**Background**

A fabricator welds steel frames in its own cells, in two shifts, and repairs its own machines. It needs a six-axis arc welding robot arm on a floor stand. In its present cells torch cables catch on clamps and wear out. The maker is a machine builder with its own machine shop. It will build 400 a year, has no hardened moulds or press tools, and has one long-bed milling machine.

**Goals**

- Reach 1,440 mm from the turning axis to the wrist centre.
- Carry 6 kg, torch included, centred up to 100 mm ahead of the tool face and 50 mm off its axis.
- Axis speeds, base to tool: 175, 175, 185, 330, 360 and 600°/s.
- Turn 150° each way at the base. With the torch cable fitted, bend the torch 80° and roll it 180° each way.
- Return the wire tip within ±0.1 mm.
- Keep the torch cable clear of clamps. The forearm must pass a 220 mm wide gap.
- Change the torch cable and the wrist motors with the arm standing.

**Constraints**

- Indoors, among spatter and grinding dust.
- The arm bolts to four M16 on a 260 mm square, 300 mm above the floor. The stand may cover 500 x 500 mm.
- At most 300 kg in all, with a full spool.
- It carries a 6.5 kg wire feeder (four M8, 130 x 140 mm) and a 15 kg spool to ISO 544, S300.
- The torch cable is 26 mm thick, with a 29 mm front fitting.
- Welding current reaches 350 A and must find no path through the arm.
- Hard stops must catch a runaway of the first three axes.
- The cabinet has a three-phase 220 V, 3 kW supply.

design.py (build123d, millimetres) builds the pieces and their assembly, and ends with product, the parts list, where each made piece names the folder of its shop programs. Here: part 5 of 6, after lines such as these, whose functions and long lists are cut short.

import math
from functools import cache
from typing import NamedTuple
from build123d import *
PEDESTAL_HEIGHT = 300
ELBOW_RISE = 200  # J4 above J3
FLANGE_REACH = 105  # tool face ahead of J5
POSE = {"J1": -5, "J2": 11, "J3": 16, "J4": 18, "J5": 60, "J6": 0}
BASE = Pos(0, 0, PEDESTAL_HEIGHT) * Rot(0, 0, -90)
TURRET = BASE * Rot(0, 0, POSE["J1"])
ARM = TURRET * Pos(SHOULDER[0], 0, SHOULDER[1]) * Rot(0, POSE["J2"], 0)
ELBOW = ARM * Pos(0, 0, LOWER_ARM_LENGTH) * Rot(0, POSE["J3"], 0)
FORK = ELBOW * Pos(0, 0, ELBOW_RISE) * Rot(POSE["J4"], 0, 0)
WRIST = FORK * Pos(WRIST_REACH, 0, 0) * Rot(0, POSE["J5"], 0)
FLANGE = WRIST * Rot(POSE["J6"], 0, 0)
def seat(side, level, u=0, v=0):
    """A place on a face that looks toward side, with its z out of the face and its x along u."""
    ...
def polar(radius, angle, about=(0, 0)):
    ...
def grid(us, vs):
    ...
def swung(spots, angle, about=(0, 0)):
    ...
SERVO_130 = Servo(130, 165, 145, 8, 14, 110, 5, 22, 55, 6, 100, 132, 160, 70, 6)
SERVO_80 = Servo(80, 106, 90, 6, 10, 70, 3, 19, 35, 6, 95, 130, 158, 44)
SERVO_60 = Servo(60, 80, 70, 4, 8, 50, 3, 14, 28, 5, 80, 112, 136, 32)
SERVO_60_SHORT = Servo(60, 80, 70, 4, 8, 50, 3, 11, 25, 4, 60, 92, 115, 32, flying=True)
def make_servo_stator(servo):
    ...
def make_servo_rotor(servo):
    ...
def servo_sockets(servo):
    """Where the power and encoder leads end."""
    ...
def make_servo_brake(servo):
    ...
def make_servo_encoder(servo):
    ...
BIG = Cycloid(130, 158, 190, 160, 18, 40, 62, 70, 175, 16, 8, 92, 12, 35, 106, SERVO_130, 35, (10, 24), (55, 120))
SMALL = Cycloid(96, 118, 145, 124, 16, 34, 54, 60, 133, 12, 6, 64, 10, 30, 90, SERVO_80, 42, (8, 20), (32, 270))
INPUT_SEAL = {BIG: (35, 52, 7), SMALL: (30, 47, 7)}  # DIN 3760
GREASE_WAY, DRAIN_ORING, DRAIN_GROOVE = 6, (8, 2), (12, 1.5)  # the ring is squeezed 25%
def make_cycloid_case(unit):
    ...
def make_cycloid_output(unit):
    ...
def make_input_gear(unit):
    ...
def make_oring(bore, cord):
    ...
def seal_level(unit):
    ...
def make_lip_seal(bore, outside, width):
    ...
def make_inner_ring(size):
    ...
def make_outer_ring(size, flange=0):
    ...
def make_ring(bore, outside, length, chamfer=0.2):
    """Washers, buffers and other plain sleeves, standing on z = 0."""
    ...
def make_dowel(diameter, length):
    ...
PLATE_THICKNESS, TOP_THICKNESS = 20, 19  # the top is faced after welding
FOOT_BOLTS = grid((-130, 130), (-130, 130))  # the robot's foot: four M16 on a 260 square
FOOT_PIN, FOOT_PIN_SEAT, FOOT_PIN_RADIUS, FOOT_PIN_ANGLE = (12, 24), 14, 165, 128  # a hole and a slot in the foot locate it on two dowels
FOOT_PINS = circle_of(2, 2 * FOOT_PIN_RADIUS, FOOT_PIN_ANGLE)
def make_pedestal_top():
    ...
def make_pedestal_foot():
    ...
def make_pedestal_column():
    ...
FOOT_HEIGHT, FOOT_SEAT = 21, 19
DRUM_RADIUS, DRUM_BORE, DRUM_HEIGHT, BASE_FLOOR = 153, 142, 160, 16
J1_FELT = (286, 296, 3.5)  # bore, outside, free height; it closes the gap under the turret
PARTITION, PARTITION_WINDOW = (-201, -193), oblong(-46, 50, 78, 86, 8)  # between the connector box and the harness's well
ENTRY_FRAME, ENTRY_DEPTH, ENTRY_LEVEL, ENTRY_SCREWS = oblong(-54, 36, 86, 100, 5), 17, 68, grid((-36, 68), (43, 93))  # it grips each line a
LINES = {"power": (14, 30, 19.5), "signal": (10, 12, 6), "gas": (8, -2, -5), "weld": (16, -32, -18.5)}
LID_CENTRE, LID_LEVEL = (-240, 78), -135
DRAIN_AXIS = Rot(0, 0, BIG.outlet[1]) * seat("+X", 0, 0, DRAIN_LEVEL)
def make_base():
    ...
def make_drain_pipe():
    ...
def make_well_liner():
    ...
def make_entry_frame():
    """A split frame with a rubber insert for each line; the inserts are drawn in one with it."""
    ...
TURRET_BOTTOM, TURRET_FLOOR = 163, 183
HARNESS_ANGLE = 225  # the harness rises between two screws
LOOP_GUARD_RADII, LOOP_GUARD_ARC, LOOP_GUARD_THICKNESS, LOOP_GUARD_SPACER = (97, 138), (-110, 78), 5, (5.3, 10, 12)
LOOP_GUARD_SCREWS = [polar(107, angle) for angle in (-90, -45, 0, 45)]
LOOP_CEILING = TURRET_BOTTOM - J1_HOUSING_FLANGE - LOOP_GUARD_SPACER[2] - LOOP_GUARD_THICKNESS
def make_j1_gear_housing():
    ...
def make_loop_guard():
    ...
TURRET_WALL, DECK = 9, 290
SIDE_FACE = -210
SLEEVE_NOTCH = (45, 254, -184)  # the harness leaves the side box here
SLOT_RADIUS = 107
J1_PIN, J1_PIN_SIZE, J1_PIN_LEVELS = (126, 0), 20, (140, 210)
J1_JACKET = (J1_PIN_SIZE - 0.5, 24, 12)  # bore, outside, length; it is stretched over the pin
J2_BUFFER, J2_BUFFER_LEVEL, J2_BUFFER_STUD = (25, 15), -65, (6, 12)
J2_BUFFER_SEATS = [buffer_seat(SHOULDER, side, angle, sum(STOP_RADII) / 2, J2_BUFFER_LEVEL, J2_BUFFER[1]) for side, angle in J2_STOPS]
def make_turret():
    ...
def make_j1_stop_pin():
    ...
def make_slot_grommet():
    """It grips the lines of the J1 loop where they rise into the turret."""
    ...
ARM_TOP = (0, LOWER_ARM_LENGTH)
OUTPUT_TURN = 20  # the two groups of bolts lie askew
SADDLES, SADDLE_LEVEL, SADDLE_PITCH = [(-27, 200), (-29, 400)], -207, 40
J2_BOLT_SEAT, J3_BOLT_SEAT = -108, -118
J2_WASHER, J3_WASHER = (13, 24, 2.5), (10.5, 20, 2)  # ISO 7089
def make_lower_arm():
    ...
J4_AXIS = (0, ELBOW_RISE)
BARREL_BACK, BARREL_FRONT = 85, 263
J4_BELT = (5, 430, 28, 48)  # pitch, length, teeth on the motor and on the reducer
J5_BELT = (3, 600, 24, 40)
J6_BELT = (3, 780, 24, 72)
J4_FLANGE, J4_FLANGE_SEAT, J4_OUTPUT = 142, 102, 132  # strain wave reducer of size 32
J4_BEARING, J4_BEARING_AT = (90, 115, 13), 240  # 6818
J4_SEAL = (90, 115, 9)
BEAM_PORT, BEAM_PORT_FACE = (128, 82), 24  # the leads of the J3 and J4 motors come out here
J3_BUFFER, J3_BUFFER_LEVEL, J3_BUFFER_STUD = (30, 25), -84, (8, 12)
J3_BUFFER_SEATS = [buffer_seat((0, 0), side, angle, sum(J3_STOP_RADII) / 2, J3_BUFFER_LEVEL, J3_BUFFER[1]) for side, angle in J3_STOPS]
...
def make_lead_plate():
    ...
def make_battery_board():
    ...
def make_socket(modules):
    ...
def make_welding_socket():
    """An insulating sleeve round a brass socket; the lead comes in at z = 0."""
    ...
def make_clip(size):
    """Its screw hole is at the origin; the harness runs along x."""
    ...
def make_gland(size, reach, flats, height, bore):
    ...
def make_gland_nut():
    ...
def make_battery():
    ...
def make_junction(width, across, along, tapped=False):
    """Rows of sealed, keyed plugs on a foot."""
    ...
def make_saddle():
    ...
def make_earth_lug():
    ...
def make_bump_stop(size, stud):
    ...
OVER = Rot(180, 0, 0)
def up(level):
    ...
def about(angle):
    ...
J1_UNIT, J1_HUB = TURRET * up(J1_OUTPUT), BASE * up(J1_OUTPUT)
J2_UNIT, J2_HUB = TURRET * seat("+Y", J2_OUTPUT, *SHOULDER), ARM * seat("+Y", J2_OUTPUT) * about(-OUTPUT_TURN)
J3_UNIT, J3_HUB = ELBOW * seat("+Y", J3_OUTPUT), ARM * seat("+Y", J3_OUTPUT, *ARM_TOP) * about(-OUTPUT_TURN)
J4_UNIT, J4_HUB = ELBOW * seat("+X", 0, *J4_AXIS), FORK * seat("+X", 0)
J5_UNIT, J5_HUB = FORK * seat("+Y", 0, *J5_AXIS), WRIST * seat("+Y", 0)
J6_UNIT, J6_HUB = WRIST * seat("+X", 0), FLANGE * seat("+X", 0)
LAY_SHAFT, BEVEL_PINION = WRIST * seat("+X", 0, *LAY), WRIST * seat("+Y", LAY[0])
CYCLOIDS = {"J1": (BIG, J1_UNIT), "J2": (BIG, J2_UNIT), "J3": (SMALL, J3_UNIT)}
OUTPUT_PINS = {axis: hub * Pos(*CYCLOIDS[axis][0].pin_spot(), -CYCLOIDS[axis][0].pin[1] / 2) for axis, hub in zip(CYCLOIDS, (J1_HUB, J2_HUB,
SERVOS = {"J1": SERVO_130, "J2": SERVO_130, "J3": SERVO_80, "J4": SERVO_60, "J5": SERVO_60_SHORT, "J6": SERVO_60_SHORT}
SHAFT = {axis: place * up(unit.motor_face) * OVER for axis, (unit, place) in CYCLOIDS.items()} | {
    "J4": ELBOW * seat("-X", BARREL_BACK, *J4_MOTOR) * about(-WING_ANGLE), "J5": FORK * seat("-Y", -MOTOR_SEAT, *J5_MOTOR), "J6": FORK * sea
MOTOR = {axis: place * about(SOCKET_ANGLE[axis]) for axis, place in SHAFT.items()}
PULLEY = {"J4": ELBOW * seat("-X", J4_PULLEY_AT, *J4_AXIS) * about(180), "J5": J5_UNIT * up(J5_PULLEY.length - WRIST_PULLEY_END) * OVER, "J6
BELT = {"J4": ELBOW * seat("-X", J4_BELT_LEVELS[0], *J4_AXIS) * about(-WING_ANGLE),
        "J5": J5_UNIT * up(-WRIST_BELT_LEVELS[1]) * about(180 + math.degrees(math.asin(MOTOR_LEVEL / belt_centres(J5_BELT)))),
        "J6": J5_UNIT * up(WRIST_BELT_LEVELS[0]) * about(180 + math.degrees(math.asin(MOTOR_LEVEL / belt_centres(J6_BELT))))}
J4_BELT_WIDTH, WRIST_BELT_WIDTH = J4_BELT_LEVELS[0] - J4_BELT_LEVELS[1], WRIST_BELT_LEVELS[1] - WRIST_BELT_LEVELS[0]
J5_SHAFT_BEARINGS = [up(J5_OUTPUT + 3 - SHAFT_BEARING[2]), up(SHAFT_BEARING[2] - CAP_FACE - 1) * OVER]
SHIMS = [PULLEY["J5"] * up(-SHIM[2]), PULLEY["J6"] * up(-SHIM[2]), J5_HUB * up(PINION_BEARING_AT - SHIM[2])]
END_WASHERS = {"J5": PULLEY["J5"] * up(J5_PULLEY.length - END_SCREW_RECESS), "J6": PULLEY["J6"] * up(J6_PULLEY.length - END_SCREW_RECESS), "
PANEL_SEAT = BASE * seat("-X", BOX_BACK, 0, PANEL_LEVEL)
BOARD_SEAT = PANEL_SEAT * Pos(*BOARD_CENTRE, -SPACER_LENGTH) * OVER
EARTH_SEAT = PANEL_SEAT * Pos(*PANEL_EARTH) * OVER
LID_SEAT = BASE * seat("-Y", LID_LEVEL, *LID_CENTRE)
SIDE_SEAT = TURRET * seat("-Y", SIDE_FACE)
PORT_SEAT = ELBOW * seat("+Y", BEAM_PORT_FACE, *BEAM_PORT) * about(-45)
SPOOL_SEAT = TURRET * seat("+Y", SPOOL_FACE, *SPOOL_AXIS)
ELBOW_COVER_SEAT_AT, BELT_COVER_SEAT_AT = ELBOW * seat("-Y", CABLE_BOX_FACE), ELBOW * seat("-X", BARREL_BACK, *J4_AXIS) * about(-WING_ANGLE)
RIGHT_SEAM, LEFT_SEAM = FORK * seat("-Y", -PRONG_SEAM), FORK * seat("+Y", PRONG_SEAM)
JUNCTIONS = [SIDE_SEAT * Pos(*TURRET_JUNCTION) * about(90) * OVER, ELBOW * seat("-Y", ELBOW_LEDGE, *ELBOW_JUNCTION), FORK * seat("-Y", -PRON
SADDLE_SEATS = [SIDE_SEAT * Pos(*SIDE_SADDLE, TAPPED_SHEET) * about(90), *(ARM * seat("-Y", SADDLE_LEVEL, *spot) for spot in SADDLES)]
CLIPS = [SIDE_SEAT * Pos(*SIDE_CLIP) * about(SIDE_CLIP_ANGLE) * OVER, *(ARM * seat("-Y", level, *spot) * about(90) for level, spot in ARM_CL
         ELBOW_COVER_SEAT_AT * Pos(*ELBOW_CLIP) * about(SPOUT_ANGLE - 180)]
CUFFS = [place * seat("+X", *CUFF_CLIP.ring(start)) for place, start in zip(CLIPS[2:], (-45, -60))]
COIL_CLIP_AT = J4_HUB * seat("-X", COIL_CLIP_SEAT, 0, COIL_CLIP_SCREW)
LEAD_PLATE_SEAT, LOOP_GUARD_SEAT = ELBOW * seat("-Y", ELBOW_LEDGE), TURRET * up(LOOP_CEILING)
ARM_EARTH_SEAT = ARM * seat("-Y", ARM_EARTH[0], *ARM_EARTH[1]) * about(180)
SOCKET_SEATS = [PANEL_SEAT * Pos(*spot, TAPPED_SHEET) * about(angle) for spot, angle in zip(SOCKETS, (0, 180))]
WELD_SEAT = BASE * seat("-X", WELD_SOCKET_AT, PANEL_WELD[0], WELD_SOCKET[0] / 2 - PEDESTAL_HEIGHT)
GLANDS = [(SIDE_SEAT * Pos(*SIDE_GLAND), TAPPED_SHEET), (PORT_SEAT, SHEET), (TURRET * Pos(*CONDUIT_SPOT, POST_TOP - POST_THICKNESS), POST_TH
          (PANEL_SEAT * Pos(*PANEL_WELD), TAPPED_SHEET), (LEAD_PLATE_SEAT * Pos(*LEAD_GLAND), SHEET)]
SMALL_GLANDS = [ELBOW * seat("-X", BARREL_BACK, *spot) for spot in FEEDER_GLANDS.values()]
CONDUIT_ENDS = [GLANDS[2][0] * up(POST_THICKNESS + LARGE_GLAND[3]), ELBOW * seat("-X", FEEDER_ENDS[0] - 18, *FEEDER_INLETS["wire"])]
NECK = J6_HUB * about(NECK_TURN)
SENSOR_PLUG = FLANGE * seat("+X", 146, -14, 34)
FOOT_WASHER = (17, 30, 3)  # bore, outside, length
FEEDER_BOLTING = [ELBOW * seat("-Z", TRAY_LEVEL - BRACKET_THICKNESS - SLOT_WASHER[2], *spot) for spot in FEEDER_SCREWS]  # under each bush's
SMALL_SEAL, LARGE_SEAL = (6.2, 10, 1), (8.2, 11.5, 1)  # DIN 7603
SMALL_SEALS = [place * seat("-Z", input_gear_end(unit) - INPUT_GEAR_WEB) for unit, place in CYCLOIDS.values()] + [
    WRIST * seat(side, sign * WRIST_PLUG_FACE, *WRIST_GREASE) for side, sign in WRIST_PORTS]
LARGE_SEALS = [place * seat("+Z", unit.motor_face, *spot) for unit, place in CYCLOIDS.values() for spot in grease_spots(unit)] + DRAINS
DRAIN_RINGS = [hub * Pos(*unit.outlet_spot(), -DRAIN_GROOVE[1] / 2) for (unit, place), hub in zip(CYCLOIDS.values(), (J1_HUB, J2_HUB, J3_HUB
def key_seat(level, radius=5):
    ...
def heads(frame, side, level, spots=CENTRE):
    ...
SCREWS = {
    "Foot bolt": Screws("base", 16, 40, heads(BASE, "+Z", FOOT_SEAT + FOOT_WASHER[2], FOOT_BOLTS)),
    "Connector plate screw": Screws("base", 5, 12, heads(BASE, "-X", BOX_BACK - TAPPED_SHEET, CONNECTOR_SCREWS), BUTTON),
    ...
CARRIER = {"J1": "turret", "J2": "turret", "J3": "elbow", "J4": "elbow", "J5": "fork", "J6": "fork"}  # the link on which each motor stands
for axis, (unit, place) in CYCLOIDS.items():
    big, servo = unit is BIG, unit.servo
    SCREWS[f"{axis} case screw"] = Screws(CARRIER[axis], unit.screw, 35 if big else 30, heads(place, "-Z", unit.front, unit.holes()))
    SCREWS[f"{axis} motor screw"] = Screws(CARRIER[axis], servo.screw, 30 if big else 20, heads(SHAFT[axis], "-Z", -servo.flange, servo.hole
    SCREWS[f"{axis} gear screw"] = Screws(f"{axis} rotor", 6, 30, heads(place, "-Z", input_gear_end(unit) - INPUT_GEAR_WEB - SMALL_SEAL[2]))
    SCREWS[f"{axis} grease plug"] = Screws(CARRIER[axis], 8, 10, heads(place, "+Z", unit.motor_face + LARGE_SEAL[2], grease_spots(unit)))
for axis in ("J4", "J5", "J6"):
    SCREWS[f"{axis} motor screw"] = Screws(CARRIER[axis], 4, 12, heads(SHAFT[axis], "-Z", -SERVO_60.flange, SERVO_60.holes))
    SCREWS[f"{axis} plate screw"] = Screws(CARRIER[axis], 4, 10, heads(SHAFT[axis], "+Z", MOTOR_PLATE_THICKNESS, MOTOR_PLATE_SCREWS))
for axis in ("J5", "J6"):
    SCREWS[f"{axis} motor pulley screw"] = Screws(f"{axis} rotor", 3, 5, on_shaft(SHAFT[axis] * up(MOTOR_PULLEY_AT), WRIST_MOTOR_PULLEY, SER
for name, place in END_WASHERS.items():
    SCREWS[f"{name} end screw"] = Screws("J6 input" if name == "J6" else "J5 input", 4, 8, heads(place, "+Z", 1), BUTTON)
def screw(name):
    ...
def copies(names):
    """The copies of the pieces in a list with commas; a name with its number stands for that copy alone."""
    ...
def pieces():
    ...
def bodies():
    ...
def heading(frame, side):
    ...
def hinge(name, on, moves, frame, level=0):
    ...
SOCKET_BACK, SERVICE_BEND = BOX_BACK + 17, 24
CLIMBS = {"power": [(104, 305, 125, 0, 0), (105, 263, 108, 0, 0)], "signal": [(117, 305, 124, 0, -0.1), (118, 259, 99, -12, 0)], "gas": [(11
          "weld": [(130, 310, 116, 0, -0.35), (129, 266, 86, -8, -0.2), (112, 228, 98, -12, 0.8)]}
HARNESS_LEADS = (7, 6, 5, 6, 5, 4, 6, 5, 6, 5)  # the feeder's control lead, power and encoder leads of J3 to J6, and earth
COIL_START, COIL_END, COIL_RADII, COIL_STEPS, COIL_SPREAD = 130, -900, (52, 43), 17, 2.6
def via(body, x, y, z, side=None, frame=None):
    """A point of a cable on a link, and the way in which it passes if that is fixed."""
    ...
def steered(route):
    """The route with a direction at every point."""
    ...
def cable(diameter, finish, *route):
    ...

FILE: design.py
def base_loop(line, radius, *approach, inside=0):
    """A line from the entry frame, in a rolling loop round the J1 reducer, and up through the turret's grommet."""
    (size, across, along), rise = LINES[line], TURRET_BOTTOM - 2
    low, high, turn = BASE_FLOOR + size / 2 + inside, LOOP_CEILING - size / 2 - inside, 340
    tangent = lambda angle, way_round, rise=0: (*polar(way_round, angle + 90), rise)
    bow, spot, middle = (high - low) / 2, swung([(SLOT_RADIUS, along)], HARNESS_ANGLE)[0], (low + high) / 2
    turning = [(turn + math.degrees(ahead / radius), middle + height, polar(1, angle + 90)) for angle in (-45, 0, 45) for ahead, height in [polar(bow, angle)]]
    return [*(via("base", x, across, ENTRY_LEVEL, "+X") for x in (PARTITION[0] - ENTRY_DEPTH, PARTITION[0])), *(via("base", *spot) for spot in approach),
            *(via("base", *polar(radius, angle), low, tangent(angle, 1)) for angle in (250, 295, turn)),
            *(via("base", *polar(radius, angle), level, tangent(angle, *direction)) for angle, level, direction in turning),
            via("turret", *polar(radius, turn - POSE["J1"]), high, tangent(turn - POSE["J1"], -1)),
            *(via("turret", *polar(reach, angle), level, tangent(angle + inward, -1, slope)) for reach, angle, level, inward, slope in CLIMBS[line]),
            via("turret", *spot, rise, "+Z"), via("turret", *spot, TURRET_FLOOR + 2, "+Z")]


def service_loop(start, end, side):
    """Slack between a socket's back and the entry frame, each at (y, z): an arch over (1) or under (-1) both. It lets the plate stand 100 off."""
    back, face, bend = SOCKET_BACK, PARTITION[0] - ENTRY_DEPTH, SERVICE_BEND
    toward, crown = math.copysign(1, end[0] - start[0]), side * max(side * start[1], side * end[1]) + 2 * side * bend
    top = sorted({start[0] + toward * bend, end[0] - toward * bend}, key=lambda y: toward * y)
    legs = [sorted({z + side * bend, crown - side * bend}, key=lambda level: side * level) for y, z in (start, end)]
    return [via("base", back, *start, "+X"), *(via("base", back + bend, start[0], z, (0, 0, side)) for z in legs[0]),
            *(via("base", (back + face) / 2, y, crown, (0, toward, 0)) for y in top),
            *(via("base", face - bend, end[0], z, (0, 0, -side)) for z in legs[1][::-1]), via("base", face, *end, "+X")]


def alongside(route, across, u, v):
    """The route of one lead of a bundle that does not twist; at the first point it lies u along across."""
    points, before = [], route[0][2]
    across = (across - before * across.dot(before)).normalized()
    for body, position, direction in route:
        across, before = across - (before + direction) * across.dot(direction) / (1 + before.dot(direction)), direction
        points.append((body, position + across * u + direction.cross(across) * v, direction))
    return points

def arm_harness(*route):
    """Loose leads in a cloth sleeve, the gas hose in their middle. They shift in it, and bend as single leads: to R35, five diameters, at the far end of J3's range."""
    route, leads = steered(route), []
    for k, size in enumerate(HARNESS_LEADS):
        u, v = polar((HARNESS - 4 - HARNESS_LEADS[0]) / 2, 360 * (sum(HARNESS_LEADS[:k]) + size / 2) / sum(HARNESS_LEADS))
        in_sleeve, at_plugs = (alongside(route, Vector(heading(TURRET, "+Y")), depth, v) for depth in (u, u / 3))  # the bundle is flattened on the junctions
        leads.append(cable(size, "black rubber", at_plugs[0], *in_sleeve[1:-1], at_plugs[-1]))
    return [cable(HARNESS, "#55524a cloth", *route[1:-1]), cable(LINES["gas"][0], "#b8b8b0 plastic", *route[1:]), *leads]


def at_motor(axis, socket, side="-X", lift=0):
    x, y, z = servo_sockets(SERVOS[axis])[socket]
    return via(CARRIER[axis], x + lift, y, z, side, MOTOR[axis])


def turret_leads():
    """Power and encoder leads from the turret's junction to J1 and J2."""
    top = SIDE_FACE + JUNCTION_HEIGHT
    routes = {("J1", 0): [(97, -62, 212), (109, 30, 230), (48, 116, 276)], ("J1", 1): [(108, -62, 207), (120, 32, 228), (52, 128, 300)],
              ("J2", 0): [(99, -62, 223), (113, 20, 250), (72, 92, 330), (40, 130, 410)], ("J2", 1): [(110, -62, 218), (123, 22, 246), (82, 104, 328), (42, 158, 412)]}
    starts = [(TURRET_JUNCTION[0] + u, TURRET_JUNCTION[1] + v) for v in (-8, 8) for u in (0, 14)]
    return [cable(6 if socket else 8, "black rubber", via("turret", x, top, z, "+Y"), via("turret", x + 60, -128 - (x + 40), z), *(via("turret", *spot) for spot in route), at_motor(axis, socket))
            for ((axis, socket), route), (x, z) in zip(routes.items(), starts)]


def elbow_leads():
    """From the elbow's junction through the beam's gland to J3 and J4."""
    side, level = ELBOW_JUNCTION[0] + 16, ELBOW_LEDGE - 16
    leads = []
    ends = {("J3", 0): (106, 90, 34), ("J3", 1): (112, 114, 36), ("J4", 0): (160, 88, 96), ("J4", 1): (184, 88, 92)}
    for k, (((axis, socket), spot), (du, dv)) in enumerate(zip(ends.items(), grid((-3.4, 3.4), (-3.4, 3.4)))):
        u, v, z = BEAM_PORT[0] + du, BEAM_PORT[1] + dv, ELBOW_JUNCTION[1] - 18 + 6.3 * k
        leads.append(cable(6, "black rubber", via("elbow", side, level, z, "+X"), via("elbow", 171 + 2 * du, -74, z - 2), via("elbow", 160 + 2 * du, -42, 134 + 2 * dv),
                           via("elbow", u, 4, v, "+Y"), via("elbow", u, 52, v, "+Y"), via("elbow", *spot), at_motor(axis, socket)))
    return leads


def wrist_leads():
    """From the elbow's junction, in a coil round the spindle, to the wrist's junction."""
    side, level, plugs = ELBOW_JUNCTION[0] + 16, ELBOW_LEDGE - 16, WRIST_JUNCTION[1] + 9
    clip_x, clip_radius = COIL_CLIP_SCREW - COIL_CLIP.reach, COIL_CLIP.height - COIL_CLIP_SEAT
    radii = [COIL_RADII[0], sum(COIL_RADII) / 2, *[COIL_RADII[1]] * (COIL_STEPS - 3), (COIL_RADII[1] + clip_radius) / 2]
    arch = [*(via("elbow", LEAD_GLAND[0], ELBOW_LEDGE + along, LEAD_GLAND[1], "+Y") for along in (LARGE_GLAND[1] - SHEET, -SHEET - LARGE_GLAND[3])),
            via("elbow", LEAD_GLAND[0], level - 31, LEAD_GLAND[1] - 22, "+Z"), via("elbow", LEAD_GLAND[0] - 6, level - 15, 177, (0.4, -1, 0.25)), via("elbow", side, level + 2, 174, "+X")]
    leads = []
    for k, (axis, socket) in enumerate((("J6", 0), ("J5", 1), ("J5", 0), ("J6", 1))):
        way_x = WRIST_JUNCTION[0] + (k - 1.5) * JUNCTION_ROW / 4
        ahead, out = COIL_SPREAD * (1 if k < 2 else -1), COIL_SPREAD * (-1 if k % 2 else 1)
        y, height = math.copysign(HARNESS_HOLES[0][0], k - 1.5) - out, HARNESS_HOLES[0][1]
        coil = []
        for step, radius in enumerate(radii):
            share = step / COIL_STEPS
            x, angle = LEAD_GLAND[0] + share * (clip_x - LEAD_GLAND[0]) + ahead, COIL_START + share * (COIL_END + POSE["J4"] - COIL_START)
            coil.append(via("elbow" if share < 0.5 else "fork", x, *polar(radius + out, angle, J4_AXIS), (0.05, *polar(1, angle - 90)), ELBOW))
        leads.append(cable(5, "black rubber", *alongside(arch, Vector(heading(ELBOW, "+X")), ahead, -out)[::-1], *coil,
                           via("fork", clip_x + ahead, -clip_radius - out, 0, "+Z"), *([via("fork", clip_x + ahead + 2, *polar(clip_radius + out + 2, 115), (0.2, *polar(1, 25)))] if k > 1 else []),
                           via("fork", SPINDLE_SHOULDER - 2, y, height, "+X"), via("fork", FORK_ROOT + ROOT_WALL + 1, y, height, "+X"), via("fork", 295, y - 2, height + 18, (0, -0.2, 1)),
                           via("fork", 293 + k, y / 2 - 26, 72 + 5 * k, (0.15 * k, -1, 0.1)), via("fork", way_x - 1.5 * k, -58, 68 + 4 * k, (0.15 * k, -1, -0.5)),
                           via("fork", way_x, -PRONG_FLOOR - 6, plugs, "-Z")))
        x, y, z = (FORK.inverse() * MOTOR[axis] * Pos(servo_sockets(SERVOS[axis])[socket])).position
        over = [via("fork", x - 17, y + 17, 93, "-X"), via("fork", x - 34, y, 96, "-Y"), via("fork", way_x + 18, -40, 94)] if axis == "J5" else []
        leads.append(cable(5, "black rubber", at_motor(axis, socket, "-Z"), *over, via("fork", way_x + 8, -64, 83), via("fork", way_x, -PRONG_FLOOR - 16, plugs, "-Z")))
    return leads


def cables():
    back, top, inlets = SOCKET_BACK, SIDE_FACE + JUNCTION_HEIGHT, {name: via("elbow", FEEDER_ENDS[0] - 18, *spot, "+X") for name, spot in FEEDER_INLETS.items()}
    weld_level, plugged = SADDLE_LEVEL - WELD_LEAD / 2, BOARD_THICKNESS + 6
    clips = [via(body, *size.ring(), "+X", frame) for body, size, frame in zip(("turret", "lower arm"), [HARNESS_CLIP] * 2, CLIPS)]
    cuffs = [via(body, 0, 0, level, "+Z", frame) for body, frame in zip(("lower arm", "elbow"), CUFFS) for level in (0, CUFF[2])]
    (power, signal), entry = (spot[0] for spot in SOCKETS), {name: (y, ENTRY_LEVEL) for name, (size, y, along) in LINES.items()}
    mouth, outside = via("turret", TURRET_JUNCTION[0] + JUNCTION_ROW / 2, top - 2, TURRET_JUNCTION[1] + 8, (1, 0, 0.2)), SIDE_FACE - TAPPED_SHEET - WELD_LEAD / 2
    glands = {name: [via("elbow", x, *spot, "-X") for x in (BARREL_BACK + 22, BARREL_BACK - SMALL_GLAND[3])] for name, spot in FEEDER_GLANDS.items()}
    sleeves = [via(body, 0, 0, CONDUIT_SLEEVE[2], side, frame) for body, side, frame in zip(("turret", "elbow"), ("+Z", "-Z"), CONDUIT_ENDS)]
    return [
        # The trunks' jackets end in the entry frame; their cores run on loose to the sockets.
        *(cable(8, "black rubber", *service_loop((power, level), (entry["power"][0], ENTRY_LEVEL + 3 * side), side)) for level, side in ((PANEL_LEVEL + 9, 1), (PANEL_LEVEL - 9, -1))),
        cable(8, "grey plastic", *service_loop((signal, PANEL_LEVEL - 8), entry["signal"], -1)),
        cable(LINES["power"][0], "black rubber", *base_loop("power", 104, (-145, 16, 52), (-104, -28, 29)),
              via("turret", -61, -133, 227, "-Y"), via("turret", TURRET_JUNCTION[0] - 12, top, TURRET_JUNCTION[1] + 8, "-Y")),  # power trunk
        cable(LINES["signal"][0], "black rubber", *base_loop("signal", 117, (-150, 0, 50), (-112, -42, 27)),
              via("turret", -70, -116, 216, "-Y"), via("turret", TURRET_JUNCTION[0] - 18, top, TURRET_JUNCTION[1] - 8, "-Y")),  # signal trunk
        cable(LINES["gas"][0], "#b8b8b0 plastic", *service_loop((signal, PANEL_LEVEL + SIGNAL_MODULES[-1][0]), entry["gas"], 1)[:-1], *base_loop("gas", 117, (-152, -14, 58), (-112, -48, 39), inside=11),
              via("turret", -82, -125, 240, "-Y"), via("turret", -68, -170, 238), via("turret", -32, -184, 237, (1, -0.2, -0.1)), clips[0]),  # gas hose, as far as the sleeve
        cable(4, "grey plastic", via("base", back, signal + 8, PANEL_LEVEL + 24, "+X"), via("base", back + 12, signal + 24, 100, "+Y"), via("base", back + 12, 16, 96, "+Y"),
              via("base", *BOARD_PLUGS[1], plugged, "-Z", BOARD_SEAT)),
        *(cable(1.6, finish, via("base", LID_CENTRE[0] + 8 * pole, LID_LEVEL + 18, LID_CENTRE[1], "+Y"),
                *(via("base", back + 10 + pole, y, 30, "+Y") for y in (-76, -16)), via("base", BOARD_PLUGS[0][0], 1.25 * pole, plugged, "-Z", BOARD_SEAT))
          for pole, finish in ((1, "red plastic"), (-1, "black plastic"))),  # battery leads
        cable(4, "#9ab52a plastic", via("base", back, power, PANEL_LEVEL + 34, "+X"), via("base", back + 12, power - 14, 112, (0, -1, 0.2)), via("base", -266, 20, PANEL_LEVEL - PANEL_EARTH[1] + 3),
              via("base", 17, 0, 2.5, "-X", EARTH_SEAT)),  # earth
        *turret_leads(),
        *arm_harness(mouth, clips[0], via("turret", SLEEVE_NOTCH[0] + 4, HARNESS_CLIP.height + SIDE_FACE, SLEEVE_NOTCH[1] + 2, (1, 0, 0.8)),
                     via("turret", 132, -194, 350), via("lower arm", 6, -172, 0), clips[1], via("lower arm", -27, -156, 215), via("lower arm", -28, -158, 370),
                     *cuffs[:2], via("lower arm", -28, -176, 620, (0.25, 0, 1)), *cuffs[2:],
                     via("elbow", ELBOW_JUNCTION[0] + 5, ELBOW_LEDGE - JUNCTION_HEIGHT, ELBOW_JUNCTION[1] + 9, (-0.8, 1, -0.3))),
        cable(4, "#9ab52a plastic", via("lower arm", 17, 0, 2.5, "+X", ARM_EARTH_SEAT), via("lower arm", -8, HARNESS_CLIP.reach, 2, "+X", CLIPS[1])),  # the lower arm's earth, a branch of the harness
        *elbow_leads(),
        *wrist_leads(),
        cable(WELD_LEAD, "black rubber", via("base", 0, 0, 20, "-Z", WELD_SEAT), via("base", 0, 0, 0, "-Z", WELD_SEAT),
              *(via("base", WELD_SOCKET_AT + 85, PANEL_WELD[0], z, "+Z") for z in (-195, -15)), via("base", 0, 0, TAPPED_SHEET + LARGE_GLAND[3], "-Z", GLANDS[3][0]),
              *base_loop("weld", 130, (-152, -42, 56), (-108, -74, 34)), via("turret", -100, -105, 246), via("turret", SIDE_GLAND[0], -190, SIDE_GLAND[1], "-Y"),
              via("turret", SIDE_GLAND[0], -238, SIDE_GLAND[1], "-Y"), via("turret", -73, -281, 252, "+X"), via("turret", -31, -252, 246, (0.4, 1, -0.1)), via("turret", SIDE_SADDLE[0] - 8, outside, SIDE_SADDLE[1], "+X"),
              via("turret", SIDE_SADDLE[0] + 10, outside, SIDE_SADDLE[1], "+X"), via("turret", 122, -226, 316), via("lower arm", -6, -224, 55),
              via("lower arm", SADDLES[0][0], weld_level, SADDLES[0][1], "+Z"), via("lower arm", -28, weld_level - 3, 300, "+Z"), via("lower arm", SADDLES[1][0], weld_level, SADDLES[1][1], "+Z"),
              via("lower arm", -66, -216, 590), via("elbow", -275, -160, 40), via("elbow", -405, -82, 160), inlets["current"]),
        cable(LINES["gas"][0], "#b8b8b0 plastic", *(via("elbow", ELBOW_JUNCTION[0] + 12, -100, z, "+Z") for z in (ELBOW_JUNCTION[1] + 21, 202)), *glands["gas"],
              via("elbow", -120, -88, 196), via("elbow", -320, -74, 150), via("elbow", -378, -14, 158), inlets["gas"]),
        cable(7, "black rubber", via("elbow", ELBOW_JUNCTION[0] + 4, ELBOW_LEDGE - 20, ELBOW_JUNCTION[1] + 21, "+Z"), *glands["control"],
              via("elbow", -120, -86, 166), via("elbow", -320, -72, 128), via("elbow", -388, 10, 146), inlets["control"]),
        cable(4, "black rubber", via("elbow", FEEDER_ENDS[1] + 12, FEEDER_MIDDLE + 72, 312, "+X"), via("elbow", FEEDER_ENDS[1] + 48, FEEDER_MIDDLE + 78, 272, "-Z"),
              via("elbow", FEEDER_ENDS[1] + 16, 21, ELBOW_RISE, "-Y")),  # the sensor's loop, from the feeder to the torch cable's plug
        cable(1.2, "copper", via("turret", SPOOL_AXIS[0] - WIRE_DIAMETER / 2, CONDUIT_SPOT[1], SPOOL_AXIS[1], "+Z"), via("turret", *CONDUIT_SPOT, POST_TOP - 10, "+Z")),
        # The wire conduit has 2,120 between its sleeves. With bends of R100 it needs 1,900 with the wrist at the floor, and 2,090 with J2 and J3 both at their ends
        cable(CONDUIT, "black rubber", via("turret", *CONDUIT_SPOT, POST_TOP - 10, "+Z"), sleeves[0], via("turret", -275, 200, 1030), via("turret", -460, -35, 1030),
              via("turret", -775, -200, 1060), via("lower arm", -1115, -100, 710), via("elbow", -800, -15, 105), sleeves[1], inlets["wire"]),
        # The torch cable is 16 longer than the 795 between its sockets with the wrist straight. It then sags in the fork's open channel; bent, it bows between the prongs.
        cable(26, "black rubber", via("elbow", FEEDER_ENDS[1] + 26, *J4_AXIS, "+X"), via("elbow", BARREL_BACK, *J4_AXIS, "+X"), via("fork", FORK_ROOT + ROOT_WALL, 0, 0, "+X"), via("fork", 375, 0, -22, "+X"),
              via("fork", 550, 0, 31, "+X"), via("wrist", WRIST_BACK, 0, 0, "+X"), via("flange", TORCH_SOCKET[0], 0, 0, "+X")),
        cable(4, "black rubber", via("flange", TORCH_SOCKET[0] + 6, -3, 13, (0.3, -0.3, 1)), via("flange", 0, 0, 0, "+Z", SENSOR_PLUG), via("flange", 0, 0, 32, "+Z", SENSOR_PLUG)),
        cable(4, "black rubber", via("flange", 0, 0, 32, "+Z", SENSOR_PLUG), via("flange", 210, -30, 38), via("flange", 250, -9, 27, (0.4, 1, -0.2))),  # collision sensor lead
        cable(6, "black rubber", via("flange", TORCH_SOCKET[0] + 32, 6, 13, (0.4, 0.4, 1)), via("flange", 190, 16, 40), via("flange", 250, 32, 40), via("flange", 290, 24, 40),
              via("flange", 307, 3, 26, (0.4, -1, -0.6)))]  # blow-out hose


if __name__ == "__main__":
    motor_plate, wrist_motor_pulley, gland, small_gland, gland_nut = make_motor_plate(), make_wrist_motor_pulley(), make_gland(*LARGE_GLAND), make_gland(*SMALL_GLAND), make_gland_nut()
    clip, saddle, lug, key, long_key = make_clip(HARNESS_CLIP), make_saddle(), make_earth_lug(), make_key(KEY_LENGTH), make_key(LONG_KEY_LENGTH)
    feeder_bush, torch_bush, conduit_sleeve = make_insulating_bush(*FEEDER_BUSH), make_insulating_bush(*MOUNT_BUSH), make_conduit_sleeve()
    j2_buffer, j3_buffer, cuff_clip, lead_bush = make_bump_stop(J2_BUFFER, J2_BUFFER_STUD), make_bump_stop(J3_BUFFER, J3_BUFFER_STUD), make_clip(CUFF_CLIP), make_lead_bush()
    assembly = Compound(children=[
        BASE * up(-PEDESTAL_HEIGHT) * make_pedestal_foot(),  # Pedestal foot-1
        BASE * up(PLATE_THICKNESS - PEDESTAL_HEIGHT) * make_pedestal_column(),  # Pedestal column-1
        BASE * up(-TOP_THICKNESS) * make_pedestal_top(),  # Pedestal top-1
        *[place * make_dowel(*FOOT_PIN) for place in heads(BASE, "+Z", -FOOT_PIN_SEAT, FOOT_PINS)],  # Foot pin
        BASE * make_base(),  # Base-1
        BASE * up(DRUM_HEIGHT) * make_ring(*J1_FELT),  # J1 felt ring-1
        BASE * make_well_liner(),  # Well liner-1
        BASE * make_entry_frame(),  # Entry frame-1
        *[place * make_ring(*FOOT_WASHER) for place in heads(BASE, "+Z", FOOT_SEAT, FOOT_BOLTS)],  # Foot washer
        PANEL_SEAT * make_connector_plate(),  # Connector plate-1
        SOCKET_SEATS[0] * make_socket(POWER_MODULES),  # Power socket-1
        SOCKET_SEATS[1] * make_socket(SIGNAL_MODULES),  # Signal socket-1
        WELD_SEAT * make_welding_socket(),  # Welding socket-1
        BASE * DRAIN_AXIS * make_drain_pipe(),  # J1 drain pipe-1
        *[place * make_oring(*DRAIN_ORING) for place in DRAIN_RINGS],  # Drain O-ring
        *[place * lug for place in (EARTH_SEAT, ARM_EARTH_SEAT)],  # Earth lug
        BOARD_SEAT * make_battery_board(),  # Battery board-1
        *[place * make_ring(3.2, 6, SPACER_LENGTH) for place in heads(BOARD_SEAT, "-Z", 0, BOARD_HOLES)],  # Board spacer
        LID_SEAT * make_battery_lid(),  # Battery lid-1
        LID_SEAT * OVER * make_battery(),  # Battery-1
        *[place * up(wall) * gland for place, wall in GLANDS],  # Gland
        *[place * gland_nut for place, wall in GLANDS],  # Gland nut
        *[place * small_gland for place in SMALL_GLANDS],  # Small gland
        *[place * conduit_sleeve for place in CONDUIT_ENDS],  # Conduit sleeve
        TURRET * make_turret(),  # Turret-1
        J1_UNIT * make_j1_gear_housing(),  # J1 gear housing-1
        TURRET * Pos(*J1_PIN) * make_j1_stop_pin(),  # J1 stop pin-1
        TURRET * Pos(*J1_PIN, J1_PIN_LEVELS[0] + 1) * make_ring(*J1_JACKET),  # J1 jacket-1
        TURRET * make_slot_grommet(),  # Slot grommet-1
        LOOP_GUARD_SEAT * make_loop_guard(),  # Loop guard-1
        *[place * make_ring(*LOOP_GUARD_SPACER) for place in heads(LOOP_GUARD_SEAT, "+Z", LOOP_GUARD_THICKNESS, LOOP_GUARD_SCREWS)],  # Loop guard spacer
        *[TURRET * place * j2_buffer for place in J2_BUFFER_SEATS],  # J2 buffer
        SIDE_SEAT * make_side_plate(),  # Side plate-1
        TURRET * up(DECK) * make_deck_plate(),  # Deck plate-1
        JUNCTIONS[0] * make_junction(34, 2, 3, True),  # Turret junction-1
        *[place * saddle for place in SADDLE_SEATS],  # Saddle
        *[place * clip for place in CLIPS[:2]],  # Harness clip
        *[place * cuff_clip for place in CLIPS[2:]],  # Cuff clip
        *[place * make_ring(*CUFF) for place in CUFFS],  # Harness cuff
        ARM * make_lower_arm(),  # Lower arm-1
        *[place * make_ring(*J2_WASHER) for place in heads(ARM, "-Y", J2_BOLT_SEAT, BIG.output_holes(turn=OUTPUT_TURN))],  # J2 washer
        *[place * make_ring(*J3_WASHER) for place in heads(ARM, "-Y", J3_BOLT_SEAT, SMALL.output_holes(ARM_TOP, OUTPUT_TURN))],  # J3 washer
        OUTPUT_PINS["J1"] * make_dowel(*BIG.pin),  # J1 output pin-1
        OUTPUT_PINS["J2"] * make_dowel(*BIG.pin),  # J2 output pin-1
        OUTPUT_PINS["J3"] * make_dowel(*SMALL.pin),  # J3 output pin-1
        ELBOW * make_elbow_housing(),  # Elbow housing-1
        *[ELBOW * place * j3_buffer for place in J3_BUFFER_SEATS],  # J3 buffer
        ELBOW * make_barrel_liner(),  # Barrel liner-1
        LEAD_PLATE_SEAT * make_lead_plate(),  # Lead plate-1
        ELBOW_COVER_SEAT_AT * make_elbow_cover(),  # Elbow cover-1
        BELT_COVER_SEAT_AT * make_belt_cover(),  # Belt cover-1
        JUNCTIONS[1] * make_junction(34, 3, 3),  # Elbow junction-1
        JUNCTIONS[2] * make_junction(18, 1, 4),  # Wrist junction-1
        PORT_SEAT * make_port_plate(),  # Port plate-1
        J1_UNIT * make_cycloid_case(BIG),  # J1 reducer case-1
        J1_HUB * make_cycloid_output(BIG),  # J1 reducer output-1
        J1_UNIT * make_input_gear(BIG),  # J1 input gear-1
        J1_UNIT * up(BIG.ring_level) * make_oring(*BIG.oring),  # J1 O-ring-1
        J1_UNIT * up(seal_level(BIG)) * make_lip_seal(*INPUT_SEAL[BIG]),  # J1 input seal-1
        J2_UNIT * make_cycloid_case(BIG),  # J2 reducer case-1
        J2_HUB * make_cycloid_output(BIG),  # J2 reducer output-1
        J2_UNIT * make_input_gear(BIG),  # J2 input gear-1
        J2_UNIT * up(BIG.ring_level) * make_oring(*BIG.oring),  # J2 O-ring-1
        J2_UNIT * up(seal_level(BIG)) * make_lip_seal(*INPUT_SEAL[BIG]),  # J2 input seal-1
        J3_UNIT * make_cycloid_case(SMALL),  # J3 reducer case-1
        J3_HUB * make_cycloid_output(SMALL),  # J3 reducer output-1
        J3_UNIT * make_input_gear(SMALL),  # J3 input gear-1
        J3_UNIT * up(SMALL.ring_level) * make_oring(*SMALL.oring),  # J3 O-ring-1
        J3_UNIT * up(seal_level(SMALL)) * make_lip_seal(*INPUT_SEAL[SMALL]),  # J3 input seal-1
        *[place * make_ring(*SMALL_SEAL) for place in SMALL_SEALS],  # Small sealing ring
        *[place * make_ring(*LARGE_SEAL) for place in LARGE_SEALS],  # Large sealing ring
        MOTOR["J1"] * make_servo_stator(SERVO_130),  # J1 motor stator-1
        SHAFT["J1"] * make_servo_rotor(SERVO_130),  # J1 motor rotor-1
        MOTOR["J1"] * make_servo_brake(SERVO_130),  # J1 motor brake-1
        MOTOR["J1"] * make_servo_encoder(SERVO_130),  # J1 motor encoder-1
        MOTOR["J2"] * make_servo_stator(SERVO_130),  # J2 motor stator-1
        SHAFT["J2"] * make_servo_rotor(SERVO_130),  # J2 motor rotor-1
        MOTOR["J2"] * make_servo_brake(SERVO_130),  # J2 motor brake-1
        MOTOR["J2"] * make_servo_encoder(SERVO_130),  # J2 motor encoder-1
        MOTOR["J3"] * make_servo_stator(SERVO_80),  # J3 motor stator-1
        SHAFT["J3"] * make_servo_rotor(SERVO_80),  # J3 motor rotor-1
        MOTOR["J3"] * make_servo_brake(SERVO_80),  # J3 motor brake-1
        MOTOR["J3"] * make_servo_encoder(SERVO_80),  # J3 motor encoder-1
        MOTOR["J4"] * make_servo_stator(SERVO_60),  # J4 motor stator-1
        SHAFT["J4"] * make_servo_rotor(SERVO_60),  # J4 motor rotor-1
        MOTOR["J4"] * make_servo_brake(SERVO_60),  # J4 motor brake-1
        MOTOR["J4"] * make_servo_encoder(SERVO_60),  # J4 motor encoder-1
        MOTOR["J5"] * make_servo_stator(SERVO_60_SHORT),  # J5 motor stator-1
        SHAFT["J5"] * make_servo_rotor(SERVO_60_SHORT),  # J5 motor rotor-1
        MOTOR["J5"] * make_servo_brake(SERVO_60_SHORT),  # J5 motor brake-1
        MOTOR["J5"] * make_servo_encoder(SERVO_60_SHORT),  # J5 motor encoder-1
        MOTOR["J6"] * make_servo_stator(SERVO_60_SHORT),  # J6 motor stator-1
        SHAFT["J6"] * make_servo_rotor(SERVO_60_SHORT),  # J6 motor rotor-1
        MOTOR["J6"] * make_servo_brake(SERVO_60_SHORT),  # J6 motor brake-1
        MOTOR["J6"] * make_servo_encoder(SERVO_60_SHORT),  # J6 motor encoder-1
        *[SHAFT[axis] * motor_plate for axis in ("J4", "J5", "J6")],  # Motor plate
        SHAFT["J4"] * up(MOTOR_PULLEY_AT) * make_j4_motor_pulley(),  # J4 motor pulley-1
        *[SHAFT[axis] * up(MOTOR_PULLEY_AT) * wrist_motor_pulley for axis in ("J5", "J6")],  # Wrist motor pulley
        PULLEY["J4"] * make_j4_pulley(),  # J4 pulley-1
        PULLEY["J5"] * make_j5_pulley(),  # J5 pulley-1
        PULLEY["J6"] * make_j6_pulley(),  # J6 pulley-1
        BELT["J4"] * make_belt(J4_BELT, J4_MOTOR_PULLEY, J4_PULLEY, J4_BELT_WIDTH),  # J4 belt-1
        BELT["J5"] * make_belt(J5_BELT, WRIST_MOTOR_PULLEY, J5_PULLEY, WRIST_BELT_WIDTH),  # J5 belt-1
        BELT["J6"] * make_belt(J6_BELT, WRIST_MOTOR_PULLEY, J6_PULLEY, WRIST_BELT_WIDTH),  # J6 belt-1
        J4_UNIT * make_j4_reducer_case(),  # J4 reducer case-1
        J4_UNIT * make_j4_wave_generator(),  # J4 wave generator-1

        J4_HUB * make_j4_reducer_output(),  # J4 reducer output-1
        J4_HUB * make_j4_spindle(),  # J4 spindle-1
        J4_HUB * make_guide_tube(),  # Guide tube-1
        J4_HUB * up(BARREL_LINER_START) * make_ring(*SPINDLE_STRIP),  # Spindle liner-1
        COIL_CLIP_AT * make_clip(COIL_CLIP),  # Coil clip-1
        *[J4_HUB * Pos(*spot) * lead_bush for spot in HARNESS_HOLES],  # Lead bush
        J4_HUB * up(J4_BEARING_AT) * make_inner_ring(J4_BEARING),  # J4 bearing inner-1
        J4_UNIT * up(J4_BEARING_AT) * make_outer_ring(J4_BEARING),  # J4 bearing outer-1
        J4_UNIT * up(BARREL_FRONT - J4_SEAL[2]) * make_lip_seal(*J4_SEAL),  # J4 seal-1
        FORK * make_fork(),  # Fork-1
        *[place * make_ring(*FORK_WASHER) for place in heads(FORK, "+X", FORK_ROOT + ROOT_WALL, FORK_SCREWS)],  # Fork washer
        FORK * seat("-X", FORK_ROOT + FORK_PIN_OUT, *FORK_PIN_SPOT) * make_dowel(*FORK_PIN),  # Fork pin-1
        FORK * seat("+X", ACCESS_FACE, *FORK_SCREWS[-1]) * make_access_plug(),  # Access plug-1
        RIGHT_SEAM * make_right_fork_cover(),  # Right fork cover-1
        LEFT_SEAM * make_left_fork_cover(),  # Left fork cover-1
        J5_UNIT * make_j5_reducer_ring(),  # J5 reducer ring-1
        J5_HUB * make_j5_reducer_flange(),  # J5 reducer flange-1
        J5_UNIT * make_j5_wave_generator(),  # J5 wave generator-1
        J5_UNIT * make_j5_cap(),  # J5 cap-1
        J5_UNIT * make_j5_shaft(),  # J5 shaft-1
        *[J5_UNIT * place * make_inner_ring(SHAFT_BEARING) for place in J5_SHAFT_BEARINGS],  # J5 shaft bearing inner
        *[J5_UNIT * place * make_outer_ring(SHAFT_BEARING, SHAFT_BEARING_FLANGE) for place in J5_SHAFT_BEARINGS],  # J5 shaft bearing outer
        J5_UNIT * up(SHAFT_BEARING[2] - CAP_FACE - 1) * make_ring(*SHAFT_SPACER),  # Bearing spacer-1
        J5_UNIT * key_seat(WAVE_KEY_AT) * key,  # Key-1
        J5_UNIT * key_seat(-PULLEY_KEY_AT) * key,  # Key-2
        LAY_SHAFT * about(180) * key_seat(LAY_KEY_AT, 4) * long_key,  # Long key-1
        J5_HUB * key_seat(PINION_KEY_AT) * long_key,  # Long key-2
        *[place * make_ring(*SHIM) for place in SHIMS],  # Shim
        *[place * make_ring(4.3, 12, 1) for place in END_WASHERS.values()],  # End washer
        J5_HUB * up(J5_BEARING_AT) * make_inner_ring(J5_BEARING),  # J5 bearing inner-1
        J5_UNIT * up(J5_BEARING_AT) * make_outer_ring(J5_BEARING),  # J5 bearing outer-1
        WRIST * make_wrist_body(),  # Wrist body-1
        J6_UNIT * make_wrist_plate(),  # Wrist plate-1
        J5_HUB * make_trunnion(),  # Trunnion-1
        J5_HUB * up(PINION_BEARING_AT) * make_inner_ring(PINION_BEARING),  # J6 shaft bearing inner-1
        J5_HUB * up(PINION_BEARING_AT) * make_outer_ring(PINION_BEARING),  # J6 shaft bearing outer-1
        BEVEL_PINION * make_bevel_pinion(),  # Bevel pinion-1
        WRIST * seat("+X", SLEEVE_SHOULDER, *SLEEVE_CENTRE) * make_ring(*LAY_SHIM),  # Lay shim-1
        LAY_SHAFT * make_bevel_gear(),  # Bevel gear-1
        LAY_SHAFT * make_lay_shaft(),  # Lay shaft-1
        LAY_SHAFT * make_lay_sleeve(),  # Lay sleeve-1
        LAY_SHAFT * up(LAY_BEARING_AT) * make_inner_ring(LAY_BEARING),  # Lay bearing inner-1
        LAY_SHAFT * up(LAY_BEARING_AT) * make_outer_ring(LAY_BEARING),  # Lay bearing outer-1
        LAY_SHAFT * up(LAY_NEEDLES_AT) * make_ring(LAY_NEEDLES[0] + NEEDLE_PLAY, *LAY_NEEDLES[1:]),  # Lay needle bearing-1
        J6_HUB * make_ring_gear(),  # Ring gear-1
        J6_HUB * up(J6_BEARING_AT) * make_inner_ring(J6_BEARING),  # J6 bearing inner-1
        J6_UNIT * up(J6_BEARING_AT) * make_outer_ring(J6_BEARING),  # J6 bearing outer-1
        J6_UNIT * up(WRIST_PLATE_FACE - J6_SEAL[2]) * make_lip_seal(*J6_SEAL),  # J6 seal-1
        J6_UNIT * make_wrist_liner(),  # Wrist liner-1
        J6_UNIT * up(REAR_SEAL_AT + REAR_SEAL[2]) * OVER * make_lip_seal(*REAR_SEAL),  # J6 rear seal-1
        J6_HUB * make_tool_flange(),  # Tool flange-1
        J6_HUB * Pos(*TOOL_PIN, FLANGE_REACH - 6) * make_dowel(*TOOL_PIN_SIZE),  # Tool pin-1
        J6_HUB * make_insulating_flange(),  # Insulating flange-1
        *[place * torch_bush for place in heads(J6_HUB, "+Z", MOUNT_FACE, MOUNT_SCREWS)],  # Torch bush
        *[place * make_ring(*MOUNT_WASHER) for place in heads(J6_HUB, "+Z", MOUNT_FACE + MOUNT_BUSH[4], MOUNT_SCREWS)],  # Torch washer
        J6_HUB * make_torch_ring(),  # Torch ring-1
        FLANGE * make_torch_arm(),  # Torch arm-1
        *[place * make_dowel(*LEG_PIN) for place in heads(FLANGE, "+Y", LEG_OUTER, LEG_PINS)],  # Torch arm pin
        J6_HUB * make_torch_socket(),  # Torch socket-1
        J6_HUB * make_collision_sensor(),  # Collision sensor-1
        J6_HUB * make_torch_boot(),  # Torch boot-1
        J6_HUB * make_neck_holder(),  # Neck holder-1
        NECK * make_torch_neck(),  # Torch neck-1
        NECK * NECK_END * make_gas_nozzle(),  # Gas nozzle-1
        NECK * NECK_END * make_contact_tip(),  # Contact tip-1
        ELBOW * make_feeder_bracket(),  # Feeder bracket-1
        ELBOW * seat("-Y", TRAY[1]) * make_feeder_cheek(),  # Feeder cheek-1
        ELBOW * up(TRAY_LEVEL) * make_insulating_pad(),  # Insulating pad-1
        *[place * OVER * make_ring(*SLOT_WASHER) for place in FEEDER_BOLTING],  # Slot washer
        *[place * feeder_bush for place in FEEDER_BOLTING],  # Insulating bush
        *[place * up(FEEDER_BUSH[4]) * make_ring(*FEEDER_WASHER) for place in FEEDER_BOLTING],  # Feeder washer
        ELBOW * make_feeder(),  # Wire feeder-1
        SENSOR_PLUG * make_sensor_plug(),  # Sensor plug-1
        TURRET * make_spool_post(),  # Spool post-1
        SPOOL_SEAT * make_spool_guard(),  # Spool guard-1
        *[place * make_ring(*GUARD_BUSH) for place in heads(SPOOL_SEAT, "+Z", 0, AXLE_THREADS[0].spots)],  # Guard bush
        SPOOL_SEAT * make_spool_axle(),  # Spool axle-1
        SPOOL_SEAT * make_spool_hub(),  # Spool hub-1
        SPOOL_SEAT * make_spool_nut(),  # Spool nut-1
        SPOOL_SEAT * make_spool(),  # Spool-1
        SPOOL_SEAT * make_wire_coil(),  # Wire coil-1
        *[place * screw("Foot bolt") for place in SCREWS["Foot bolt"].places],  # Foot bolt
        *[place * screw("Connector plate screw") for place in SCREWS["Connector plate screw"].places],  # Connector plate screw
        *[place * screw("Socket screw") for place in SCREWS["Socket screw"].places],  # Socket screw
        *[place * screw("Board screw") for place in SCREWS["Board screw"].places],  # Board screw
        *[place * screw("Earth screw") for place in SCREWS["Earth screw"].places],  # Earth screw
        *[place * screw("Battery screw") for place in SCREWS["Battery screw"].places],  # Battery screw
        *[place * screw("Lid screw") for place in SCREWS["Lid screw"].places],  # Lid screw
        *[place * screw("J1 output screw") for place in SCREWS["J1 output screw"].places],  # J1 output screw
        *[place * screw("J1 housing screw") for place in SCREWS["J1 housing screw"].places],  # J1 housing screw
        *[place * screw("Side plate screw") for place in SCREWS["Side plate screw"].places],  # Side plate screw
        *[place * screw("Deck plate screw") for place in SCREWS["Deck plate screw"].places],  # Deck plate screw
        *[place * screw("Turret junction screw") for place in SCREWS["Turret junction screw"].places],  # Turret junction screw
        *[place * screw("Turret clip screw") for place in SCREWS["Turret clip screw"].places],  # Turret clip screw
        *[place * screw("Turret saddle screw") for place in SCREWS["Turret saddle screw"].places],  # Turret saddle screw
        *[place * screw("Spool post screw") for place in SCREWS["Spool post screw"].places],  # Spool post screw
        *[place * screw("Spool axle screw") for place in SCREWS["Spool axle screw"].places],  # Spool axle screw
        *[place * screw("J2 output screw") for place in SCREWS["J2 output screw"].places],  # J2 output screw
        *[place * screw("J3 output screw") for place in SCREWS["J3 output screw"].places],  # J3 output screw
        *[place * screw("Arm saddle screw") for place in SCREWS["Arm saddle screw"].places],  # Arm saddle screw
        *[place * screw("J1 drain plug") for place in SCREWS["J1 drain plug"].places],  # J1 drain plug
        *[place * screw("Arm drain plug") for place in SCREWS["Arm drain plug"].places],  # Arm drain plug
        *[place * screw("Loop guard screw") for place in SCREWS["Loop guard screw"].places],  # Loop guard screw
        *[place * screw("Lead plate screw") for place in SCREWS["Lead plate screw"].places],  # Lead plate screw
        *[place * screw("Coil clip screw") for place in SCREWS["Coil clip screw"].places],  # Coil clip screw
        *[place * screw("J4 case screw") for place in SCREWS["J4 case screw"].places],  # J4 case screw
        *[place * screw("Elbow junction screw") for place in SCREWS["Elbow junction screw"].places],  # Elbow junction screw
        *[place * screw("Elbow clip screw") for place in SCREWS["Elbow clip screw"].places],  # Elbow clip screw
        *[place * screw("Port plate screw") for place in SCREWS["Port plate screw"].places],  # Port plate screw
        *[place * screw("Elbow cover screw") for place in SCREWS["Elbow cover screw"].places],  # Elbow cover screw
        *[place * screw("Belt cover screw") for place in SCREWS["Belt cover screw"].places],  # Belt cover screw
        *[place * screw("Bracket screw") for place in SCREWS["Bracket screw"].places],  # Bracket screw
        *[place * screw("Feeder screw") for place in SCREWS["Feeder screw"].places],  # Feeder screw
        *[place * screw("J4 pulley screw") for place in SCREWS["J4 pulley screw"].places],  # J4 pulley screw
        *[place * screw("J4 motor pulley screw") for place in SCREWS["J4 motor pulley screw"].places],  # J4 motor pulley screw
        *[place * screw("Spindle screw") for place in SCREWS["Spindle screw"].places],  # Spindle screw
        *[place * screw("Fork screw") for place in SCREWS["Fork screw"].places],  # Fork screw
        *[place * screw("J5 cap screw") for place in SCREWS["J5 cap screw"].places],  # J5 cap screw
        *[place * screw("J5 ring screw") for place in SCREWS["J5 ring screw"].places],  # J5 ring screw
        *[place * screw("Right cover screw") for place in SCREWS["Right cover screw"].places],  # Right cover screw
        *[place * screw("Left cover screw") for place in SCREWS["Left cover screw"].places],  # Left cover screw
        *[place * screw("J5 flange screw") for place in SCREWS["J5 flange screw"].places],  # J5 flange screw
        *[place * screw("Trunnion screw") for place in SCREWS["Trunnion screw"].places],  # Trunnion screw
        *[place * screw("Sleeve screw") for place in SCREWS["Sleeve screw"].places],  # Sleeve screw
        *[place * screw("Wrist plate screw") for place in SCREWS["Wrist plate screw"].places],  # Wrist plate screw
        *[place * screw("Wrist grease plug") for place in SCREWS["Wrist grease plug"].places],  # Wrist grease plug
        *[place * screw("Bevel gear screw") for place in SCREWS["Bevel gear screw"].places],  # Bevel gear screw
        *[place * screw("Flange screw") for place in SCREWS["Flange screw"].places],  # Flange screw
        *[place * screw("Torch ring screw") for place in SCREWS["Torch ring screw"].places],  # Torch ring screw
        *[place * screw("Torch arm screw") for place in SCREWS["Torch arm screw"].places],  # Torch arm screw
        *[place * screw("Torch clamp screw") for place in SCREWS["Torch clamp screw"].places],  # Torch clamp screw
        *[place * screw("J1 case screw") for place in SCREWS["J1 case screw"].places],  # J1 case screw
        *[place * screw("J1 motor screw") for place in SCREWS["J1 motor screw"].places],  # J1 motor screw
        *[place * screw("J1 gear screw") for place in SCREWS["J1 gear screw"].places],  # J1 gear screw
        *[place * screw("J1 grease plug") for place in SCREWS["J1 grease plug"].places],  # J1 grease plug
        *[place * screw("J2 case screw") for place in SCREWS["J2 case screw"].places],  # J2 case screw
        *[place * screw("J2 motor screw") for place in SCREWS["J2 motor screw"].places],  # J2 motor screw
        *[place * screw("J2 gear screw") for place in SCREWS["J2 gear screw"].places],  # J2 gear screw
        *[place * screw("J2 grease plug") for place in SCREWS["J2 grease plug"].places],  # J2 grease plug
        *[place * screw("J3 case screw") for place in SCREWS["J3 case screw"].places],  # J3 case screw
        *[place * screw("J3 motor screw") for place in SCREWS["J3 motor screw"].places],  # J3 motor screw
        *[place * screw("J3 gear screw") for place in SCREWS["J3 gear screw"].places],  # J3 gear screw
        *[place * screw("J3 grease plug") for place in SCREWS["J3 grease plug"].places],  # J3 grease plug
        *[place * screw("J4 motor screw") for place in SCREWS["J4 motor screw"].places],  # J4 motor screw
        *[place * screw("J4 plate screw") for place in SCREWS["J4 plate screw"].places],  # J4 plate screw
        *[place * screw("J5 motor screw") for place in SCREWS["J5 motor screw"].places],  # J5 motor screw
        *[place * screw("J5 plate screw") for place in SCREWS["J5 plate screw"].places],  # J5 plate screw
        *[place * screw("J6 motor screw") for place in SCREWS["J6 motor screw"].places],  # J6 motor screw
        *[place * screw("J6 plate screw") for place in SCREWS["J6 plate screw"].places],  # J6 plate screw
        *[place * screw("J5 motor pulley screw") for place in SCREWS["J5 motor pulley screw"].places],  # J5 motor pulley screw
        *[place * screw("J5 end screw") for place in SCREWS["J5 end screw"].places],  # J5 end screw
        *[place * screw("J6 motor pulley screw") for place in SCREWS["J6 motor pulley screw"].places],  # J6 motor pulley screw
        *[place * screw("J6 end screw") for place in SCREWS["J6 end screw"].places],  # J6 end screw
        *[place * screw("Wave end screw") for place in SCREWS["Wave end screw"].places],  # Wave end screw
        *[place * screw("Entry frame screw") for place in SCREWS["Entry frame screw"].places],  # Entry frame screw
        *[place * screw("Arm clip screw") for place in SCREWS["Arm clip screw"].places],  # Arm clip screw
        *[place * screw("Arm earth screw") for place in SCREWS["Arm earth screw"].places],  # Arm earth screw
        *[place * screw("Wrist junction screw") for place in SCREWS["Wrist junction screw"].places],  # Wrist junction screw
        *[place * screw("Torch set screw") for place in SCREWS["Torch set screw"].places],  # Torch set screw
    ])
    presses = [("J1 input seal", "J1 gear housing"), ("J2 input seal", "Turret"), ("J3 input seal", "Elbow housing"), ("J4 seal", "Elbow housing"), ("J6 seal", "Wrist plate"),
               ("Guide tube", "J4 spindle"), ("Wrist liner", "Wrist body"), ("J6 rear seal", "Wrist body"), ("Lead bush", "J4 spindle"), ("J6 bearing inner", "Ring gear"),
               ("Tool pin", "Tool flange"), ("J4 bearing inner", "J4 spindle"), ("J4 bearing outer", "Elbow housing"), ("J5 bearing inner", "Trunnion"),
               ("J5 shaft bearing inner", "J5 shaft"), ("J6 shaft bearing inner", "Bevel pinion"),
               ("J6 shaft bearing outer", "Trunnion"), ("Lay bearing inner", "Lay shaft"), ("Lay needle bearing", "Lay sleeve"),
               ("Foot pin", "Pedestal top"), ("J1 stop pin", "Turret"), ("J1 jacket", "J1 stop pin"), ("Slot grommet", "Turret"), ("Fork pin", "J4 spindle"), ("Access plug", "Fork"),
               ("Torch arm pin", "Torch ring"), *((f"{axis} output pin", f"{axis} reducer output") for axis in CYCLOIDS)]
    product = {
        "name": "Six-axis hollow-wrist arc welding robot arm",
        "yearly": 400,
        "pieces": pieces(),
        "bodies": bodies(),
        # Screws are of class 12.9 (button heads 10.9, set screws 45H) and are set with medium thread lock, except in plastics; the lock isn't listed as a join
        # The guide tube and the wrist liner are pressed in to stay quiet; their collars hold them.
        # A lip seal's rubber jacket is 0.3 over its bore; it, the other rubber pieces and the m6 dowels are drawn as fitted
        "joins": [["Pedestal column-1", "Pedestal foot-1", "weld"], ["Pedestal column-1", "Pedestal top-1", "weld"], ["Feeder cheek-1", "Feeder bracket-1", "weld"],
                  ["Torch arm-1", "Collision sensor-1", "clamp"], ["Conduit sleeve-1", "Gland-3", "press"], ["Conduit sleeve-2", "Wire feeder-1", "press"],
                  ["J1 felt ring-1", "Base-1", "glue"], ["Well liner-1", "Base-1", "glue"], ["Bevel gear-1", "Lay shaft-1", "glue"],
                  ["Barrel liner-1", "Elbow housing-1", "glue"], ["Spindle liner-1", "J4 spindle-1", "glue"], ["J5 shaft bearing outer-1", "J5 cap-1", "glue"],
                  ["Cuff clip-1", "Harness cuff-1", "clamp"], ["Cuff clip-2", "Harness cuff-2", "clamp"],
                  *([copy, f"{seat_name}-1", "press"] for name, seat_name in presses for copy in copies(name))],
        # The ranges are the controller's. J1 to J3 have stops beyond both ends, J4 to J6 none.
        # J5 and J6 are listed with the bare wrist's ranges; with this torch cable the controller keeps them within 95 and 200 degrees each way
        # The controller also keeps the torch off the turret and the pedestal, which J2 and J3 could otherwise reach.
        "joints": [
            hinge("J1", "base", "turret", J1_UNIT, BIG.front), hinge("J2", "turret", "lower arm", J2_UNIT, BIG.front), hinge("J3", "lower arm", "elbow", J3_UNIT, SMALL.front),
            hinge("J4", "elbow", "fork", J4_UNIT, J4_FLANGE_SEAT), hinge("J5", "fork", "wrist", J5_UNIT), hinge("J6", "wrist", "flange", J6_UNIT, HUB_END),
            *(hinge(f"{axis} rotor", CARRIER[axis], f"{axis} rotor", SHAFT[axis] * OVER, 30) for axis in SERVOS),
            hinge("J4 input", "elbow", "J4 input", J4_UNIT, J4_BACK), hinge("J5 input", "fork", "J5 input", J5_UNIT, -CAP_SEAT),
            hinge("lay shaft", "wrist", "lay shaft", LAY_SHAFT, SLEEVE_LOCK), hinge("J6 input", "wrist", "J6 input", J5_HUB, CAP_SEAT),
            hinge("spool", "turret", "spool", SPOOL_SEAT, 60) | {"holds_by": ["Spool hub-1", "Spool axle-1"]}],
